Our welding bays jig one-off frames on makeshift benches and lose time squaring them by hand. We want a modular fixture welding table on castors, adjustable in height, and expect to build 1,000 a year for our own bays and for sale.

1. Hold assemblies up to 1.0 m square, with stops on all four sides.
2. Accept our 5/8 in stops, clamps and ball-lock bolts. They need holes of 15.875 mm (+0.05/-0) on an unbroken 50.8 mm grid, each centre within 0.05 mm, through a surface 16 ±0.1 mm thick. Tools reach 25 mm below that thickness, and every hole must be usable.
3. Unloaded surface flat within 0.15 mm over any 600 mm, and at least 45 HRC.
4. Worn areas of the surface must be replaceable in the bay, with no piece over 25 kg.
5. Carry 600 kg, spread over the top, when standing.
6. Work height from 870 to 1,070 mm, in steps of 30 mm or less. It changes a few times a month, and a forklift or hoist is on hand. Once set on a levelled table, the adjustment must show no free play under full load and a 400 N sideways push.
7. One person rolls it empty over level concrete with 250 N or less. Braked by foot, it must not slide or tip when pushed at the top edge with 400 N.
8. Stand level where the floor differs by 10 mm between corners.
9. Pass a 1.5 m doorway and weigh no more than 400 kg.
10. Live indoors among spatter, grinding dust and knocks.
11. Works cost of €2,500 or less. We are steel fabricators with a machine shop. Our largest machine bed takes 1.5 m square, and no part may need more than €10,000 of its own tooling.

**Design reasoning**

## What the loads come to

The table will weigh about 330 kg, so the loaded total is 600 + 330 = 930 kg. Levelled, each leg carries 930 / 4 = 233 kg, or 2.3 kN. On a bad floor a stiff square frame can rock on one diagonal, and then two legs carry 465 kg (4.6 kN) each. Castors and leg parts must bear that.

A swivel castor adds bending, because its wheel trails the swivel axis by 48 mm: 2.3 kN × 48 mm = 110 N m in a levelled leg.

## Dividing the top

Stops outside a 1.0 m assembly need at least 21 rows of holes: 20 × 50.8 − 15.9 = 1,000 mm between pins, with nothing left for stop bodies. I take 24 rows each way, which gives 1,152 mm between pins and a top 1,219 mm long.

| Top | Heaviest piece | Verdict |
|---|---|---|
| One plate | about 167 kg | fails the 25 kg limit |
| Six plates, four columns each | about 28 kg | fails |
| **Eight plates, three columns each** | **20.8 kg** | **chosen** |
| Twelve plates, two columns each | about 14 kg | more seams, locators and screws, for no need |

Each plate is 151 mm wide on a 152.4 mm pitch. That leaves a 1.4 mm seam midway between columns, so the grid runs on unbroken.

Plain structural steel is too soft for 45 HRC. Through-hardening a long drilled plate would bend it. I use 42CrMo4, nitrided 0.15 mm deep to 53 HRC. All cutting and grinding comes first. Bores are 15.9 mm, mid-tolerance, because nitriding closes them slightly.

## Holding plates without losing holes

Each plate rests on five seat bars 254 mm apart. The bars are 22 mm wide and run between two rows of bores, with 6.4 mm to spare on each side. They hold the plates 27.75 mm above the frame tubes, so a 25 mm tool clears everywhere.

A 1 kN load midway between seats bends a plate by less than 0.05 mm, even taking the section through a row of bores. Four bars would stretch the span by a third and the sag 2.4 times.

Ten bushings locate each plate. A 90° taper under the bushing's flange seats in a countersink, and an M10 screw pulls it down. Gaps of 0.5 mm under the shoulder and 1.0 mm under the pilot ensure that the taper takes all the force. Ten tight pilots would fight each other, so each has 0.3 mm of play, and a gauge pinned across the seam sets the grid before tightening. Both faces are countersunk, so a worn plate can be turned over.

## A frame that is machined only where it matters

A cast bed is foundry work, which is not this shop's trade. The frame is welded from 100 × 60 × 4 mm tube on edge, 1,143 × 1,076 mm overall. An inner beam takes about 1.23 kN of the load and sags 0.05 mm, and the end rails add about 0.07 mm. A 60 mm square tube would sag about 3.5 times as far. An 8 mm wall would add about 62 kg and use up nearly the whole mass allowance.

The cost aim argues against milling the whole frame. Only the seat bars are faced, all five in one setting after stress relief.

## Height without rattle

| Method | Outcome |
|---|---|
| Four jack screws | adjusts without a hoist, but costs four long screws for a change made a few times a month |
| Loose pins through both tubes | 0.5 mm of play on pins 50.8 mm apart is 10 mrad, or 5 mm over half a metre |
| Plain bolts through both tubes | tightening squeezes the hollow sections |
| **Shouldered bolts** | **clamp one pair of walls solid; chosen** |

A 70 mm tube slides in an 80 mm tube with 3 mm of play. Two bolts cross each leg. Each has a 16 mm shank that ends in a shoulder, and an M12 tail that enters a weld nut. The shoulder presses the inner tube's far wall against the outer tube's, while the head stands 3.5 mm clear.

At 50 N m the clamp force is 50 / (0.2 × 0.012) = 20.8 kN. With friction of 0.2, each bolt holds 4.2 kN. At full height the 400 N push shifts 440 N m / (2 × 0.938 m) = 0.23 kN on to each leg on the far side, so the castor's bending there is 2.5 kN × 48 mm = 120 N m. The push itself adds 100 N × 0.54 m = 54 N m. Over 50.8 mm the sum is 3.4 kN per bolt, or 3.7 kN combined with the vertical load.

There are eleven settings, 25.4 mm apart. For the lowest, both bolts move one hole up the outer tube, so each leg has three weld nuts.

## Feet and levelling

The castors are bought: 125 × 50 mm cast-iron wheels with polyurethane treads, rated 500 kg, with a pedal that locks both wheel and swivel. Each castor plate is clamped between nuts on four M12 studs. The stand-off runs from 20.3 mm (7 plain + 10.8 nut + 2.5 washer) to 32.4 mm. The legs stand under the frame corners, which keeps the swung-out castors within the doorway.

## Pieces and how they are made

| Piece | Material | Process and what it asks |
|---|---|---|
| Top plates | 42CrMo4 | milled from bar, ground, nitrided; all cutting before nitriding |
| Bushings | 42CrMo4 | turned; pilot and taper in one chucking |
| Beams, rails | S235 tube | sawn and welded; mitred corners, vent holes |
| Seat bars | S355 | sawn, welded, then milled with the frame |
| Corner pads, tie tabs, flanges, foot plates | S235 | laser cut; pads then drilled and tapped |
| Leg tubes | S355 | sawn and jig drilled; clamped faces kept free of paint |
| Height bolts | 23MnB4, class 8.8 | cold headed, thread rolled |
| Castors, studs, nuts, washers, socket screws | – | bought |

## Order of assembly

1. Weld beams, rails, tabs, pads and seat bars. Relieve the frame, machine the seats, then coat.
2. Weld flange and nuts to each outer tube, and foot plate and studs to each inner tube. Coat them.
3. Clamp on the castors.
4. Screw the outer legs to the pads, slide in the inner legs and tighten the height bolts.
5. Lay on the plates, drop in the bushings, set the grid with the gauge and tighten.

## Check against the brief

| Need | Verdict |
|---|---|
| 1. 1.0 m assemblies | met: 1,152 mm between pins |
| 2. Tooling | thickness met as drawn (16 mm), reach met (27.75 mm); bore drawn at 15.9 mm, to be gauged after nitriding and its size before nitriding corrected to suit; grid accuracy to be tested, above all across seams |
| 3. Surface | 53 HRC specified, met; flatness to be tested |
| 4. Replaceable, 25 kg | met: 20.8 kg |
| 5. 600 kg | met when levelled: 233 kg on a 500 kg castor; rocking on a diagonal, 465 kg is within the castor's rating but slips the height bolts |
| 6. Height | met: 845 to 1,099 mm in 25.4 mm steps, or 870 to 1,099 mm with the leg stops |
| 6. No free play | to be tested: 3.7 kN per bolt against an estimated 4.2 kN of friction |
| 7. Rolling push | to be tested; estimated 100 to 200 N |
| 7. Sliding and tipping | tipping met: 440 N m against at least 1,360 N m empty; sliding needs floor friction of only 0.12, to be tested |
| 8. Uneven floor | met: 12 mm |
| 9. Doorway, mass | met: about 1.34 m with all castors swung out; about 330 kg |
| 10. Environment | to be tested: top plates are nitrided and blackened, frame and legs powder coated |
| 11. Cost | not costed; stock tube, bought castors and a frame faced only at its seats serve it, but works cost and each part's own tooling must be priced before release. Machine bed met: 1,219 mm plates and a 1,143 × 1,076 mm frame on 1.5 m square |

A loaded table left rocking on a diagonal can slip within its bolt clearance, after which the bolts carry in shear. It must be levelled first. The slip stays open: each bolt sees 4.9 kN against 4.2 kN of friction. The bolts must stand 101.6 mm apart, which brings this to 3.2 kN and takes two more holes in the inner tube.

I accept these trade-offs:

- Changing height needs the hoist.
- Levelling bridges less than half of one height step.
- The bores suit inch tooling only; 16 mm tooling will not fit.

Safe height changes are a need still missed. Nothing in the model that follows stops the tubes from pulling apart once the bolts are out, and the gap above the foot closes to 6 mm at the lowest setting. Before release, each leg needs a stop that keeps its tubes together and leaves 25 mm, the usual room for a finger, open above the foot; that costs the 845 mm setting, which the brief does not ask for. A screw in a slot could end the travel, but the tubes have 3 mm of play and would slide unguided. What has to be worked out is a stop with a guide that still lets the bolts draw the tubes together. The cross holes of the two tubes can also trap a fingertip as they pass each other, so hands must stay off the legs. That is not enough: holes that take no bolt must go from both tubes, the outer tube's bolt holes need covers while the bolts are out, and the inner tube's need a guard where they pass the outer tube's lower end.

design.py (build123d, millimetres) builds the pieces and their assembly, and ends with product, the parts list, where each made piece names the folder of its shop programs. Its other words: bodies: what moves as one, the first standing still; joins: how the copies of a body hold; joints: a tree, each at 0 in the pose drawn; stops: copies that meet at the end of a range; rolls: how it runs on the floor; order: each copy with the way it comes from, and how far; show: about six seconds of the product at work; along: threaded on before the wire is fixed; carries: the load of its use; yearly: how many are made in a year; spec: the ratings, loads, sizes and flows of such a product.

FILE: design.py
"""Modular fixture welding table, 48 x 48 in, on telescoping legs and braked castors."""
from math import cos, radians, sin

from build123d import *

IN = 25.4
WORK_H = 36.25 * IN  # adjustable from 33.25 to 43.25 in
TOP_DEPTH = 6.25 * IN  # work face to the underside of the corner pads

# Top plates: 5/8 in fixturing system, bores on a 2 in grid
GRID, BORE_CHAMFER = 2 * IN, 0.5
BORE = 15.9  # the middle of 0.625 +0.002/-0 in, since nitriding closes a bore slightly
PLATES, COLUMNS, ROWS = 8, 3, 24
PLATE_PITCH, PLATE_L = COLUMNS * GRID, ROWS * GRID
PLATE_W, PLATE_T, PLATE_CHAMFER = 151, 16, 0.8
MOUNT_SINK = 26.5
MOUNT_D = 22.25  # countersunk below as well, so that a worn plate can be turned over

# Locating bushings
BUSH_FLANGE, BUSH_RECESS, BUSH_SUNK = 24.5, 17, 0.5
BUSH_D, BUSH_L, BUSH_BORE, RECESS_DEPTH = 22, 15, 10.5, 10.5
PILOT_D, PILOT_L, BUSH_EDGE = 14, 4, 0.4
PILOT_PLAY = 0.3  # lets all ten tapers of a plate seat; a gauge pinned across the seam sets the grid before tightening

# Frame
BEAMS, BEAM_PITCH = 5, 5 * GRID
TUBE_W, TUBE_H, TUBE_R = 60, 100, 6
WALL, VENT_D = 4, 6
FRAME_L, FRAME_W = 45 * IN, (BEAMS - 1) * BEAM_PITCH + TUBE_W
INNER_BEAM_L = FRAME_L - 2 * TUBE_W
PAD, PAD_T, PAD_R = 138, 15, 3
TAB_T, TAB_R = 8, 2
TAB_L = 120
SEAT_W, SEAT_H = 22, TOP_DEPTH - PLATE_T - TUBE_H - PAD_T
SEAT_BORE_DEPTH, SEAT_TAP_DEPTH, SEAT_CORE, SEAT_CORE_DEPTH = 4.5, 19.5, 8.5, 24

# Legs
FLANGE, FLANGE_T, FLANGE_R, FLANGE_BOLTS, FLANGE_HOLE = 142, 10, 5, 114, 13.5
OUTER, OUTER_L, OUTER_FIRST = 80, 453, 36
OUTER_WALL = 3.5  # stock tube; the bore has room for both tubes' tolerances, the coat and the seam, which lies on the heads' side
INNER = 70
INNER_L = 415
LEG_HOLE, LEG_HOLES = 16.5, 8
TAIL_HOLE = 12.5  # in the far walls, where the height bolts clamp
STEP, STEPS_UP = IN, 7  # eleven settings, from three steps down to seven up
BOLT_STEP = 4  # from the inner tube's first hole to the lower bolt
FOOT, FOOT_T, FOOT_R = 100, 15, 12
STANDOFF = 24  # each castor stands on four studs, whose nuts set this from 20 to 32 to level the table

# Height bolts, 50 N m: the shoulder presses the inner tube's far wall on to the outer tube's, against the weld nut.
HEAD_GAP, TAIL_L, BOLT_BLEND = 3.5, 27, 0.5
NECK_D, NECK_L = 10.9, 3
SHANK_L = HEAD_GAP + OUTER - OUTER_WALL - WALL
DRAWN_OVER = (OUTER - INNER) / 2 - OUTER_WALL  # the clamped inner tube lies so far off centre
WELD_NUTS = 3  # for the lowest setting both bolts go one hole higher

# Castors: 5 x 2 in wheel, 4 x 4 1/2 in top plate with holes on a 3 in square
CASTOR_H, CASTOR_BOLTS, CASTOR_HOLE = 7 * IN, 3 * IN, 13
CASTOR_L, CASTOR_W, CASTOR_T, CASTOR_R = 4.5 * IN, 4 * IN, 6, 8
RACE_D, RACE_H, KINGPIN = 76, 6, 18
FORK_W, FORK_T, AXLE_D, RIVET_D = 66, 5, 12, 6
WHEEL_D, WHEEL_W, RIM_D, RIM_KEY, TRAIL = 125, 50, 95, 4, 48
PEDAL_L, PEDAL_W, PEDAL_T, PEDAL_SLOPE, PEDAL_SWING = 62, 70, 6, 20, 20
PEDAL_FRONT, PEDAL_PIVOT = (104, 157), (122, 123)
PLAY = 0.2
HOOD = [(26, 152), (26, 146), (85, 146), (108, 134), (111, 138.5), (87, 152)]
RIVETS = [(22, 135), (29, 115), (72, 138), PEDAL_PIVOT]

# Fasteners. Socket screws: thread, length, head diameter, head height, key
PLATE_SCREW = (10, 22, 16, 10, 8)
FLANGE_SCREW = (12, 25, 18, 12, 10)
HEIGHT_BOLT = (16, SHANK_L, 24, 16, 14)
SOCKET_DEPTH = 0.55  # of the head's height
TIP_CHAMFER = 0.6
M10, M12, M12_PITCH = 10, 12, 1.75
M12_FLATS, M12_HEAD, NUT_H, THIN_NUT_H = 18, 7.5, 10.8, 6
STUD_L, STUD_PLAIN, COLLAR_D, COLLAR_H = 45, 7, 14.5, 4.5  # as welded
WASHER_BORE, WASHER_D, WASHER_T = 13, 24, 2.5
WELD_NUT_W, WELD_NUT_H = 19, 9.5

# Levels and places
PAD_Z = WORK_H - TOP_DEPTH
FRAME_Z = PAD_Z + PAD_T
FLANGE_Z = PAD_Z - FLANGE_T
OUTER_Z = FLANGE_Z - OUTER_L
NUT_ZS = [OUTER_Z + OUTER_FIRST + i * GRID for i in range(WELD_NUTS)]
BOLT_ZS = NUT_ZS[:2]
FOOT_Z = CASTOR_H + STANDOFF
INNER_Z = FOOT_Z + FOOT_T
INNER_FIRST = BOLT_ZS[0] - BOLT_STEP * STEP - INNER_Z + (TAIL_HOLE - M12) / 2  # the bolts bear on the lower edges of their holes
INNER_LAST = BOLT_STEP + 2 + STEPS_UP  # the upper bolt's hole at the highest setting; above it the wall is blank
# Cross holes: direction, height, size in the far wall. Along the bolts the inner tube has one at every step but the second
ALONG, ACROSS = (1, 0), (0, 1)
OUTER_HOLES = [(ALONG, OUTER_FIRST + i * GRID, TAIL_HOLE if i < WELD_NUTS else LEG_HOLE) for i in range(LEG_HOLES)]
OUTER_HOLES += [(ACROSS, OUTER_FIRST + STEP + i * GRID, LEG_HOLE) for i in range(LEG_HOLES)]
INNER_HOLES = [(ALONG, INNER_FIRST + i * STEP, TAIL_HOLE) for i in (0, *range(2, INNER_LAST + 1))]
INNER_HOLES += [(ACROSS, INNER_FIRST + i * STEP, TAIL_HOLE) for i in range(1, INNER_LAST + 1, 2)]
CROWN_Z = CASTOR_H - CASTOR_T - 2 * RACE_H
AXLE = (TRAIL, WHEEL_D / 2)
FORK_SIDE = {(-28, CROWN_Z): 0, (2, 76): 60, (40, 40): 22, (68, 46): 14, (55, 104): 0,  # corner: radius
             (146, 114): 6, (86, 147): 15, (30, 147): 0, (28, CROWN_Z): 0}
PLATE_XS = [(i - (PLATES - 1) / 2) * PLATE_PITCH for i in range(PLATES)]
MOUNT_XS = [x + side * GRID / 2 for x in PLATE_XS for side in (-1, 1)]
MOUNTS = len(MOUNT_XS) * BEAMS
BEAM_YS = [(i - (BEAMS - 1) / 2) * BEAM_PITCH for i in range(BEAMS)]
CORNERS = [(-1, -1), (1, -1), (1, 1), (-1, 1)]
LEGS = [(i * (FRAME_L - PAD) / 2, j * (FRAME_W - PAD) / 2) for i, j in CORNERS]
FEET = [(x + DRAWN_OVER, y) for x, y in LEGS]
ON_BASE = (Align.CENTER, Align.CENTER, Align.MIN)
HANGING = (Align.CENTER, Align.CENTER, Align.MAX)


def square(pitch):
    return [(i * pitch / 2, j * pitch / 2) for i, j in CORNERS]


def make_top_plate():
    with BuildPart() as plate:
        Box(PLATE_W, PLATE_L, PLATE_T, align=HANGING)
        chamfer(plate.edges().filter_by(Plane.XY), PLATE_CHAMFER)
        with BuildSketch() as outline:
            Rectangle(PLATE_W, PLATE_L)
            chamfer(outline.vertices(), PLATE_CHAMFER)
        extrude(amount=-PLATE_T, mode=Mode.INTERSECT)
        for d, mouth, pattern in ((BORE, BORE + 2 * BORE_CHAMFER, (GRID, GRID, COLUMNS, ROWS)),
                                  (MOUNT_D, MOUNT_SINK, (GRID, BEAM_PITCH, 2, BEAMS))):
            with GridLocations(*pattern):
                Hole(d / 2)
            chamfer(plate.edges(Select.LAST).filter_by(GeomType.CIRCLE), (mouth - d) / 2)
    return plate.part


def bushing_outline():
    """(radius, z) from the pilot's end up to the flange. The 90 degree taper bears in the plate's countersink,
    while shoulder and pilot stay clear of the seat."""
    pilot, body, flange, end = (PILOT_D - PILOT_PLAY) / 2, BUSH_D / 2, BUSH_FLANGE / 2, -BUSH_L - PILOT_L
    taper_top = BUSH_SUNK - (MOUNT_SINK / 2 - flange)
    return [(pilot - BUSH_EDGE, end), (pilot, end + BUSH_EDGE), (pilot, -BUSH_L), (body - BUSH_EDGE, -BUSH_L),
            (body, BUSH_EDGE - BUSH_L), (body, taper_top - (flange - body)), (flange, taper_top), (flange, 0)]


def make_bushing():
    outline = bushing_outline()
    with BuildPart() as bushing:
        with BuildSketch(Plane.XZ) as section:
            Polygon((0, 0), (0, -BUSH_L - PILOT_L), *outline, align=None)
            fillet(section.vertices().sort_by_distance((*outline[2], 0))[0], BUSH_EDGE)
        revolve(axis=Axis.Z)
        CounterBoreHole(BUSH_BORE / 2, BUSH_RECESS / 2, RECESS_DEPTH)
    return bushing.part


def make_seat_bar():  # runs under all eight plates
    with BuildPart() as bar:
        Box(FRAME_L, SEAT_W, SEAT_H, align=HANGING)
        with Locations(*[(x, 0) for x in MOUNT_XS]):  # pilot bore over an M10 thread
            CounterBoreHole(M10 / 2, PILOT_D / 2, SEAT_BORE_DEPTH, SEAT_TAP_DEPTH)
            Hole(SEAT_CORE / 2, SEAT_CORE_DEPTH)
    return bar.part


def frame_tube(length, mitred):
    """Rectangular tube on edge along x; the long side of a mitred one is -y."""
    with BuildPart() as tube:
        with BuildSketch(Plane.YZ):
            RectangleRounded(TUBE_W, TUBE_H, TUBE_R)
            RectangleRounded(TUBE_W - 2 * WALL, TUBE_H - 2 * WALL, TUBE_R - WALL, mode=Mode.SUBTRACT)
        extrude(amount=length / 2, both=True)
        if mitred:
            for end in (-1, 1):
                split(bisect_by=Plane((end * (length - TUBE_W) / 2, 0, 0), z_dir=(-end, -1, 0)))
        with Locations((0, 0, -TUBE_H / 2)):  # welding vent
            Hole(VENT_D / 2, 2 * WALL)
    return tube.part


def make_side_beam():
    return frame_tube(FRAME_L, mitred=True)


def make_end_rail():
    return frame_tube(FRAME_W, mitred=True)


def make_inner_beam():
    return frame_tube(INNER_BEAM_L, mitred=False)


def bolted_plate(side, thickness, radius, hole):
    with BuildPart() as plate:
        with BuildSketch():
            RectangleRounded(side, side, radius)
        extrude(amount=thickness)
        with Locations(*square(FLANGE_BOLTS)):
            Hole(hole / 2)
    return plate.part


def make_corner_pad():
    return bolted_plate(PAD, PAD_T, PAD_R, M12)


def make_leg_flange():
    return bolted_plate(FLANGE, FLANGE_T, FLANGE_R, FLANGE_HOLE)


def make_foot_plate():
    with BuildPart() as plate:
        with BuildSketch():
            RectangleRounded(FOOT, FOOT, FOOT_R)
        extrude(amount=FOOT_T)
    return plate.part


def make_tie_tab():
    """Laps the joint of an inner beam and an end rail from below."""
    with BuildPart() as tab:
        with BuildSketch():
            RectangleRounded(TAB_L, TUBE_W, TAB_R)
        extrude(amount=TAB_T)
    return tab.part


def leg_tube(side, wall, length, holes):
    """Cold-formed square tube, EN 10219."""
    with BuildPart() as tube:
        with BuildSketch():
            RectangleRounded(side, side, 2 * wall)
            RectangleRounded(side - 2 * wall, side - 2 * wall, wall, mode=Mode.SUBTRACT)
        extrude(amount=length)
        for (x, y), z, far_d in holes:
            with Locations(Plane((-x * side / 2, -y * side / 2, z), z_dir=(-x, -y, 0))):
                Hole(LEG_HOLE / 2, 2 * wall)
                Hole(far_d / 2)
    return tube.part


def make_outer_tube():
    return leg_tube(OUTER, OUTER_WALL, OUTER_L, OUTER_HOLES)


def make_inner_tube():
    return leg_tube(INNER, WALL, INNER_L, INNER_HOLES)


def height_bolt_outline():
    """(radius, z) from the top of the head down to the neck behind the M12 tail; z = 0 is the head's underside."""
    d, length, head_d, head_h, _ = HEIGHT_BOLT
    shank, head, neck, edge = d / 2, head_d / 2, NECK_D / 2, d / 10
    return [(0, head_h), (head - edge, head_h), (head, head_h - edge), (head, 0), (shank + BOLT_BLEND, 0), (shank, -BOLT_BLEND),
            (shank, -length), (neck + BOLT_BLEND, -length), (neck, -length - BOLT_BLEND)]


def make_height_bolt():
    *_, head_h, key = HEIGHT_BOLT
    thread_z, tip_z = -SHANK_L - NECK_L, -SHANK_L - TAIL_L
    with BuildPart() as bolt:
        with BuildSketch(Plane.XZ):
            Polygon(*height_bolt_outline(), (NECK_D / 2, thread_z), (M12 / 2, thread_z), (M12 / 2, tip_z), (0, tip_z), align=None)
        revolve(axis=Axis.Z)
        chamfer(bolt.edges().filter_by(GeomType.CIRCLE).sort_by(Axis.Z)[0], TIP_CHAMFER)
        with BuildSketch(Plane.XY.offset(head_h)):
            RegularPolygon(key / 2, 6, major_radius=False)
        extrude(amount=-SOCKET_DEPTH * head_h, mode=Mode.SUBTRACT)
    return bolt.part


# The bought castor stands on z = 0, swivels about z and trails toward +x.
def make_castor_plate():
    with BuildPart() as plate:
        with BuildSketch(Plane.XY.offset(CASTOR_H)):
            RectangleRounded(CASTOR_L, CASTOR_W, CASTOR_R)
            with Locations(*square(CASTOR_BOLTS)):
                Circle(CASTOR_HOLE / 2, mode=Mode.SUBTRACT)
        extrude(amount=-CASTOR_T)
        with Locations((0, 0, CASTOR_H - CASTOR_T)):  # upper race and kingpin
            Cylinder(RACE_D / 2, RACE_H, align=HANGING)
            Cylinder(KINGPIN / 2, 2 * RACE_H + FORK_T + PLAY, align=HANGING)
        with Locations((0, 0, CROWN_Z - FORK_T - PLAY)):  # thrust race
            Cylinder(KINGPIN, RACE_H, align=HANGING)
    return plate.part


def make_castor_fork():
    inside = FORK_W / 2 - FORK_T
    with BuildPart() as fork:
        with BuildSketch(Plane.XZ) as side:  # leg and brake cheek
            Polygon(*FORK_SIDE, align=None)
            for corner, radius in FORK_SIDE.items():
                if radius:
                    fillet(side.vertices().sort_by_distance((*corner, 0))[0], radius)
        extrude(amount=FORK_W / 2, both=True)
        fillet(fork.edges().filter_by(Axis.X).group_by(Axis.Z)[-1], FORK_T)
        with Locations((0, 0, CROWN_Z - FORK_T)):
            Box(3 * WHEEL_D, 2 * inside, CROWN_Z, align=HANGING, mode=Mode.SUBTRACT)
        with BuildSketch(Plane.XZ):  # hood over the wheel
            Polygon(*HOOD, align=None)
        extrude(amount=inside, both=True)
        with Locations((0, 0, CROWN_Z)):  # lower race
            Cone(FORK_W / 2 - FORK_T, RACE_D / 2, RACE_H, align=ON_BASE)
        Hole(KINGPIN / 2 + PLAY / 2)
        with BuildSketch(Plane.XZ):
            with Locations(AXLE):
                Circle(AXLE_D / 2)
            with Locations(PEDAL_PIVOT):
                Circle(RIVET_D / 2)
        extrude(amount=inside, both=True)
        for outside, nut_h in ((Plane.XZ.offset(FORK_W / 2), NUT_H), (Plane.XZ.offset(-FORK_W / 2), -M12_HEAD)):
            with BuildSketch(outside), Locations(AXLE):  # axle nut and head
                RegularPolygon(M12_FLATS / 2, 6, major_radius=False)
            extrude(amount=nut_h)
        with BuildSketch(Plane.XZ.offset(FORK_W / 2)), Locations(AXLE):
            Circle(AXLE_D / 2)
        extrude(amount=NUT_H + 8)
        for y in (-FORK_W / 2, FORK_W / 2):  # rivet heads
            with Locations(*[Location((x, y, z), (90, 0, 0)) for x, z in RIVETS]):
                Cylinder(0.75 * RIVET_D, 4)
    return fork.part


def make_castor_hub():
    with BuildPart() as hub:
        with Locations(Plane.XZ), Locations(AXLE):
            Cylinder(RIM_D / 2, WHEEL_W)
            Cylinder(RIM_D / 2 + RIM_KEY, WHEEL_W / 3)  # keys the tread
            with Locations((0, 0, -WHEEL_W / 2), (0, 0, WHEEL_W / 2)):
                Cylinder(RIM_D / 2 - 7, WHEEL_W / 2, mode=Mode.SUBTRACT)
            Cylinder(1.5 * AXLE_D, FORK_W - 2 * FORK_T - 2 * PLAY)
            Hole(AXLE_D / 2 + PLAY / 2)
    return hub.part


def make_castor_tread():
    with BuildPart() as tread:
        with Locations(Plane.XZ), Locations(AXLE):
            Cylinder(WHEEL_D / 2, WHEEL_W)
            fillet(tread.edges().filter_by(GeomType.CIRCLE), WHEEL_W / 6)
            Hole(RIM_D / 2)
            Cylinder(RIM_D / 2 + RIM_KEY, WHEEL_W / 3, mode=Mode.SUBTRACT)
    return tread.part


def make_castor_pedal():
    # Trodden down, it brings its shoe on to the tread; the unit's over-centre spring and swivel lock are left undrawn
    shoe_r, shoe_angle = 5, radians(27)
    braked = Vector(AXLE) + Vector(cos(shoe_angle), sin(shoe_angle)) * (WHEEL_D / 2 + shoe_r)
    shoe = Vector(PEDAL_PIVOT) + (braked - Vector(PEDAL_PIVOT)).rotate(Axis.Z, PEDAL_SWING)
    pad = Location(PEDAL_FRONT, -PEDAL_SLOPE)
    with BuildPart() as pedal:
        with BuildSketch(Plane.XZ):
            with Locations(pad):
                Rectangle(PEDAL_L, PEDAL_T, align=(Align.MIN, Align.MAX))
                with Locations((PEDAL_T / 2, -1), (PEDAL_L - PEDAL_T / 2, -1)):  # grip ribs
                    RectangleRounded(PEDAL_T, PEDAL_T, 2)
        extrude(amount=PEDAL_W / 2, both=True)
        with BuildSketch(Plane.XZ):  # body between the cheeks
            Polygon((114, 150), (114, 118), (shoe.X, shoe.Y), (shoe.X + 8, shoe.Y), (138, 116), (142, 140), align=None)
            with Locations(shoe):
                Circle(shoe_r)
            with Locations(PEDAL_PIVOT):
                Circle(RIVET_D / 2 + PLAY / 2, mode=Mode.SUBTRACT)
        extrude(amount=FORK_W / 2 - FORK_T - PLAY, both=True)
    return pedal.part


def make_socket_screw(d, length, head_d, head_h, key):
    with BuildPart() as screw:
        Cylinder(head_d / 2, head_h, align=ON_BASE)
        Cylinder(d / 2, length, align=HANGING)
        chamfer(screw.edges().filter_by(GeomType.CIRCLE).sort_by(Axis.Z)[0], TIP_CHAMFER)
        chamfer(screw.edges().filter_by(GeomType.CIRCLE).sort_by(Axis.Z)[-1], d / 10)
        with BuildSketch(Plane.XY.offset(head_h)):
            RegularPolygon(key / 2, 6, major_radius=False)
        extrude(amount=-SOCKET_DEPTH * head_h, mode=Mode.SUBTRACT)
    return screw.part


def make_nut(height):
    corner = M12_FLATS / 2 / cos(radians(30))
    with BuildPart() as nut:
        Cylinder(M12_FLATS / 2 + 1.5, height, align=ON_BASE)
        chamfer(nut.edges().filter_by(GeomType.CIRCLE), 1.2)
        with BuildSketch():
            RegularPolygon(corner, 6, rotation=30)
            Circle(M12 / 2, mode=Mode.SUBTRACT)
        extrude(amount=height, mode=Mode.INTERSECT)
    return nut.part


def make_stud():
    """With the collar that the arc leaves under the foot plate."""
    with BuildPart() as stud:
        Cylinder(M12 / 2, STUD_L, align=HANGING)
        chamfer(stud.edges().filter_by(GeomType.CIRCLE).sort_by(Axis.Z)[0], TIP_CHAMFER)
        Cylinder(COLLAR_D / 2, COLLAR_H, align=HANGING)
    return stud.part


def make_washer():
    with BuildPart() as washer:
        Cylinder(WASHER_D / 2, WASHER_T, align=ON_BASE)
        Hole(WASHER_BORE / 2)
    return washer.part


def make_weld_nut():
    with BuildPart() as nut:
        Box(WELD_NUT_W, WELD_NUT_W, WELD_NUT_H, align=ON_BASE)
        chamfer(nut.edges().filter_by(Axis.Z), 2)
        Hole(M12 / 2)
    return nut.part


if __name__ == "__main__":
    def placed(piece, points, turn=(0, 0, 0)):
        return [Location(point, turn) * piece for point in points]

    def on_legs(z, offsets=((0, 0),)):
        return [(x + dx, y + dy, z) for x, y in LEGS for dx, dy in offsets]

    def on_feet(z, offsets=((0, 0),)):
        return [(x + dx, y + dy, z) for x, y in FEET for dx, dy in offsets]

    def mounts(z):
        return [(x, y, z) for x in MOUNT_XS for y in BEAM_YS]

    def beside_legs(dx, zs):
        return [(x + dx, y, z) for x, y in LEGS for z in zs]

    side_beam, end_rail, washer = make_side_beam(), make_end_rail(), make_washer()
    tube_z, rail_x, trailing, upward = FRAME_Z + TUBE_H / 2, (FRAME_L - TUBE_W) / 2, (0, 0, -90), (180, 0, 0)
    flange_holes, castor_holes = square(FLANGE_BOLTS), square(CASTOR_BOLTS)
    assembly = Compound(children=[
        Location((0, BEAM_YS[0], tube_z)) * side_beam,  # Side beam-1
        Location((0, BEAM_YS[-1], tube_z), (0, 0, 180)) * side_beam,  # Side beam-2
        Location((-rail_x, 0, tube_z), (0, 0, -90)) * end_rail,  # End rail-1
        Location((rail_x, 0, tube_z), (0, 0, 90)) * end_rail,  # End rail-2
        *placed(make_inner_beam(), [(0, y, tube_z) for y in BEAM_YS[1:-1]]),  # Inner beam
        *placed(make_seat_bar(), [(0, y, WORK_H - PLATE_T) for y in BEAM_YS]),  # Seat bar
        *placed(make_tie_tab(), [(i * (FRAME_L - TAB_L) / 2, y, FRAME_Z - TAB_T) for i in (-1, 1) for y in BEAM_YS[1:-1]]),  # Tie tab
        *placed(make_corner_pad(), on_legs(PAD_Z)),  # Corner pad
        *placed(make_top_plate(), [(x, 0, WORK_H) for x in PLATE_XS]),  # Top plate
        *placed(make_bushing(), mounts(WORK_H - BUSH_SUNK)),  # Bushing
        *placed(make_socket_screw(*PLATE_SCREW), mounts(WORK_H - BUSH_SUNK - RECESS_DEPTH)),  # Plate screw
        *placed(make_leg_flange(), on_legs(FLANGE_Z)),  # Leg flange
        *placed(washer, on_legs(FLANGE_Z - WASHER_T, flange_holes)),  # Flange washer
        *placed(make_socket_screw(*FLANGE_SCREW), on_legs(FLANGE_Z - WASHER_T, flange_holes), upward),  # Flange screw
        *placed(make_outer_tube(), on_legs(OUTER_Z)),  # Outer tube
        *placed(make_weld_nut(), beside_legs(OUTER / 2, NUT_ZS), (0, 90, 0)),  # Weld nut
        *placed(make_height_bolt(), beside_legs(-OUTER / 2 - HEAD_GAP, BOLT_ZS), (0, -90, 0)),  # Height bolt
        *placed(make_inner_tube(), on_feet(INNER_Z)),  # Inner tube
        *placed(make_foot_plate(), on_feet(FOOT_Z)),  # Foot plate
        *placed(make_stud(), on_feet(FOOT_Z, castor_holes)),  # Castor stud
        *placed(make_nut(NUT_H), on_feet(CASTOR_H + WASHER_T, castor_holes)),  # Levelling nut
        *placed(washer, on_feet(CASTOR_H, castor_holes)),  # Castor washer
        *placed(make_nut(THIN_NUT_H), on_feet(CASTOR_H - CASTOR_T - THIN_NUT_H, castor_holes)),  # Castor nut
        *placed(make_castor_plate(), on_feet(0), trailing),  # Castor plate
        *placed(make_castor_fork(), on_feet(0), trailing),  # Castor fork
        *placed(make_castor_hub(), on_feet(0), trailing),  # Castor hub
        *placed(make_castor_tread(), on_feet(0), trailing),  # Castor tread
        *placed(make_castor_pedal(), on_feet(0), trailing),  # Castor pedal
    ])


def copies(name, count, group=1):
    """The names of the group-th set of so many copies."""
    return [f"{name}-{(group - 1) * count + i + 1}" for i in range(count)]


def put(names, way, travel):
    return {"put": names, "from": way, "travel": travel}


UP, DOWN = [0, 0, 1], [0, 0, -1]
LEG_NUMBERS = range(1, len(LEGS) + 1)
CASTOR = "heavy swivel castor with total-lock brake, 125 x 50 polyurethane on cast iron, plate 114 x 102, 500 kg"
CASTOR_PIECES = ["Castor plate", "Castor fork", "Castor hub", "Castor tread", "Castor pedal"]
UNSCREWED = round(360 * (SHANK_L + TAIL_L) / M12_PITCH)
TABLE = {"Side beam": 2, "End rail": 2, "Inner beam": 3, "Seat bar": BEAMS, "Tie tab": 6, "Corner pad": 4, "Top plate": PLATES,
         "Bushing": MOUNTS, "Plate screw": MOUNTS, "Leg flange": 4, "Flange washer": 16, "Flange screw": 16, "Outer tube": 4,
         "Weld nut": 4 * WELD_NUTS}
bodies = {"lower legs": copies("Inner tube", 4), "table": [copy for name, count in TABLE.items() for copy in copies(name, count)]}
leg_steps = []

joints = [{"name": "height", "type": "slide", "on": "lower legs", "moves": "table", "at": [*LEGS[0], OUTER_Z], "axis": UP,
           "range": [INNER_Z - OUTER_Z, STEPS_UP * STEP], "comes_out": True, "holds_by": ["Height bolt-1", "Inner tube-1"],
           "after": {f"{place} bolt {n}": UNSCREWED for n in LEG_NUMBERS for place in ("lower", "upper")}}]
# 6 below the lowest setting the outer tubes reach the feet, landing on the undrawn weld beads
stops = [{"joint": "height", "at": INNER_Z - OUTER_Z, "between": ["Foot plate-1", "Outer tube-1"]}]

# MIG welds, 3 mm fillets, and drawn-arc stud welds; seat bars and pads are stitched between their threads; beads are not drawn
welds = [(beam, rail) for beam in copies("Side beam", 2) + copies("Inner beam", 3) for rail in copies("End rail", 2)]
welds += zip(copies("Seat bar", BEAMS), ["Side beam-1", *copies("Inner beam", 3), "Side beam-2"])
for end in (1, 2):
    for tab, beam in zip(copies("Tie tab", 3, end), copies("Inner beam", 3)):
        welds += [(tab, beam), (tab, f"End rail-{end}")]

for n, (x, y), (foot_x, _) in zip(LEG_NUMBERS, LEGS, FEET):
    welds += [(f"Corner pad-{n}", f"Side beam-{1 + (y > 0)}"), (f"Corner pad-{n}", f"End rail-{1 + (x > 0)}"),
              (f"Outer tube-{n}", f"Leg flange-{n}"), (f"Inner tube-{n}", f"Foot plate-{n}"),
              *[(nut, f"Outer tube-{n}") for nut in copies("Weld nut", WELD_NUTS, n)],
              *[(stud, f"Foot plate-{n}") for stud in copies("Castor stud", 4, n)]]
    bolts = copies("Height bolt", 2, n)
    bolt_joints = [f"lower bolt {n}", f"upper bolt {n}"]
    bodies[f"fork {n}"] = [f"Castor fork-{n}"]
    bodies[f"wheel {n}"] = [f"Castor hub-{n}", f"Castor tread-{n}"]
    bodies[f"pedal {n}"] = [f"Castor pedal-{n}"]
    for name, bolt, z in zip(bolt_joints, bolts, BOLT_ZS):
        bodies[name] = [bolt]
        joints.append({"name": name, "type": "screw", "on": "table", "moves": name, "at": [x, y, z], "axis": [-1, 0, 0],
                       "pitch": M12_PITCH, "range": [0, UNSCREWED], "comes_out": True})
    joints += [
        {"name": f"swivel {n}", "type": "hinge", "on": "lower legs", "moves": f"fork {n}", "at": [foot_x, y, CROWN_Z], "axis": UP},
        {"name": f"wheel {n}", "type": "hinge", "on": f"fork {n}", "moves": f"wheel {n}", "at": [foot_x, y - TRAIL, WHEEL_D / 2], "axis": [1, 0, 0]},
        {"name": f"brake {n}", "type": "hinge", "on": f"fork {n}", "moves": f"pedal {n}", "at": [foot_x, y - PEDAL_PIVOT[0], PEDAL_PIVOT[1]],
         "axis": [1, 0, 0], "range": [0, PEDAL_SWING], "holds_by": [f"Castor pedal-{n}", f"Castor fork-{n}"]}]
    stops.append({"joint": f"brake {n}", "at": PEDAL_SWING, "between": [f"Castor pedal-{n}", f"Castor tread-{n}"]})
    leg_steps += [
        {"group": f"outer leg {n}", "steps": [{"put": [f"Outer tube-{n}"]}, put(copies("Weld nut", WELD_NUTS, n), [1, 0, 0], 30),
                                              put([f"Leg flange-{n}"], UP, 30)]},
        {"group": f"inner leg {n}", "steps": [
            {"put": [f"Inner tube-{n}"]}, put([f"Foot plate-{n}"], DOWN, 30),
            *[put(copies(name, 4, n), DOWN, 50) for name in ("Castor stud", "Levelling nut", "Castor washer")],
            put([f"{name}-{n}" for name in CASTOR_PIECES], DOWN, 30),
            *[{"put": [nut], "path": [[0, 0, STANDOFF + CASTOR_T - STUD_L - 0.5], [40 * side, 0, 0]]} for nut, (side, _) in zip(copies("Castor nut", 4, n), CORNERS)]]},
        put([f"@outer leg {n}"], DOWN, 30), put(copies("Flange washer", 4, n), DOWN, 30), put(copies("Flange screw", 4, n), DOWN, 40),
        put([f"@inner leg {n}"], DOWN, INNER_L), put(bolts, [-1, 0, 0], 110)]


def all_legs(**values):
    return {f"{joint.replace('_', ' ')} {n}": value for joint, value in values.items() for n in LEG_NUMBERS}


def welded(folder, finish, material="mild steel S235"):
    return {"folder": folder, "material": material, "finish": finish}


def thread(male, start, end):
    return {"male": male, "d": M12, "pitch": M12_PITCH, "from": [0, 0, start], "to": [0, 0, end]}


GREY, BLACK = "#3a3a3d paint", "#1d1d1e paint"
product = {
    "name": "Modular fixture welding table, 48 x 48 in, with adjustable legs and castors",
    "yearly": 1000,
    "pieces": {
        "Top plate": {"folder": "top_plate", "material": "alloy steel 42CrMo4", "finish": "blackened steel"},  # nitrided
        "Bushing": {"folder": "bushing", "material": "alloy steel 42CrMo4", "finish": "blackened steel"},  # as sold, 30 HRC
        "Height bolt": {"folder": "height_bolt", "material": "bolt steel 23MnB4", "finish": "blackened steel",  # class 8.8
                        "threads": [thread(True, -SHANK_L - NECK_L, -SHANK_L - TAIL_L)]},
        "Side beam": welded("side_beam", GREY),
        "End rail": welded("end_rail", GREY),
        "Inner beam": welded("inner_beam", GREY),
        "Seat bar": welded("seat_bar", GREY, "structural steel S355"),
        "Tie tab": welded("tie_tab", GREY),
        "Corner pad": welded("corner_pad", GREY),
        "Leg flange": welded("leg_flange", BLACK),
        "Outer tube": welded("outer_tube", BLACK, "structural steel S355"),
        "Inner tube": welded("inner_tube", BLACK, "structural steel S355"),
        "Foot plate": welded("foot_plate", BLACK),
        "Plate screw": {"bought": "ISO4762 M10x22", "finish": "blackened steel"},
        "Flange screw": {"bought": "ISO4762 M12x25", "finish": "blackened steel"},
        "Flange washer": {"bought": "ISO7089 M12", "finish": "blackened steel"},
        "Weld nut": {"bought": "square weld nut DIN 928 M12, unplated", "material": "mild steel S235", "finish": BLACK, "grams": 18,
                     "threads": [thread(False, 0, WELD_NUT_H)]},
        "Castor stud": {"bought": "drawn-arc weld stud ISO 13918 RD M12x45, class 4.8, unplated", "material": "mild steel S235",
                        "finish": "steel", "grams": 36, "threads": [thread(True, -STUD_PLAIN, -STUD_L)]},
        "Levelling nut": {"bought": "ISO4032 M12", "finish": "zinc steel"},
        "Castor washer": {"bought": "ISO7089 M12", "finish": "zinc steel"},
        "Castor nut": {"bought": "ISO4035 M12", "finish": "zinc steel"},
        "Castor plate": {"bought": CASTOR, "material": "zinc steel", "finish": "zinc steel", "grams": 780},
        "Castor fork": {"bought": CASTOR, "material": "zinc steel", "finish": "zinc steel", "grams": 1300},
        "Castor hub": {"bought": CASTOR, "material": "cast iron", "finish": "#7c7f82 paint", "grams": 1700},
        "Castor tread": {"bought": CASTOR, "material": "rubber PU", "finish": "#6e1c1c plastic", "grams": 280},
        "Castor pedal": {"bought": CASTOR, "material": "PA6-GF30", "finish": "#2c2c2e plastic", "grams": 120},
    },
    "bodies": bodies,
    "joins": [[a, b, "weld"] for a, b in welds],
    "joints": joints,
    "stops": stops,
    "rolls": {"along": [0, 1, 0], "wheels": [[f"wheel {n}", f"Castor tread-{n}"] for n in LEG_NUMBERS]},
    "order": [
        {"put": ["Side beam-1"]}, put(copies("End rail", 2), [0, 1, 0], 80), put(["Side beam-2"], [0, 1, 0], 80),
        put(copies("Inner beam", 3), UP, 120), put(copies("Tie tab", 6), DOWN, 30), put(copies("Corner pad", 4), DOWN, 30),
        put(copies("Seat bar", BEAMS), UP, 30),
        *leg_steps,
        put(copies("Top plate", PLATES), UP, 30),
        put(copies("Bushing", MOUNTS), UP, 30), put(copies("Plate screw", MOUNTS), UP, 40)],
    "show": [
        {"move": {"roll": 400}, "seconds": 1.5},
        {"move": all_legs(swivel=90), "seconds": 0.8},
        {"move": all_legs(brake=PEDAL_SWING), "seconds": 0.5},
        {"move": all_legs(lower_bolt=UNSCREWED, upper_bolt=UNSCREWED), "seconds": 1},
        {"move": {"height": STEPS_UP * STEP}, "seconds": 1.2},
        {"move": all_legs(lower_bolt=0, upper_bolt=0), "seconds": 1}],
    "carries": [{"on": copies("Top plate", PLATES), "newtons": 8300}],
    "spec": {"size": [PLATE_L, PLATE_L, WORK_H], "grams": 330000,  # size over the top plates; two pedals stand 22 further out
             "mates": [["Top plate-1", "weld table 5/8 in"], ["Top plate-1", f"holes {GRID}"]],
             "loads": [{"on": "Side beam-1", "newtons": 500, "way": [0, 1, 0], "at": [0, -FRAME_W / 2, FRAME_Z + TUBE_H / 2]}]},
}
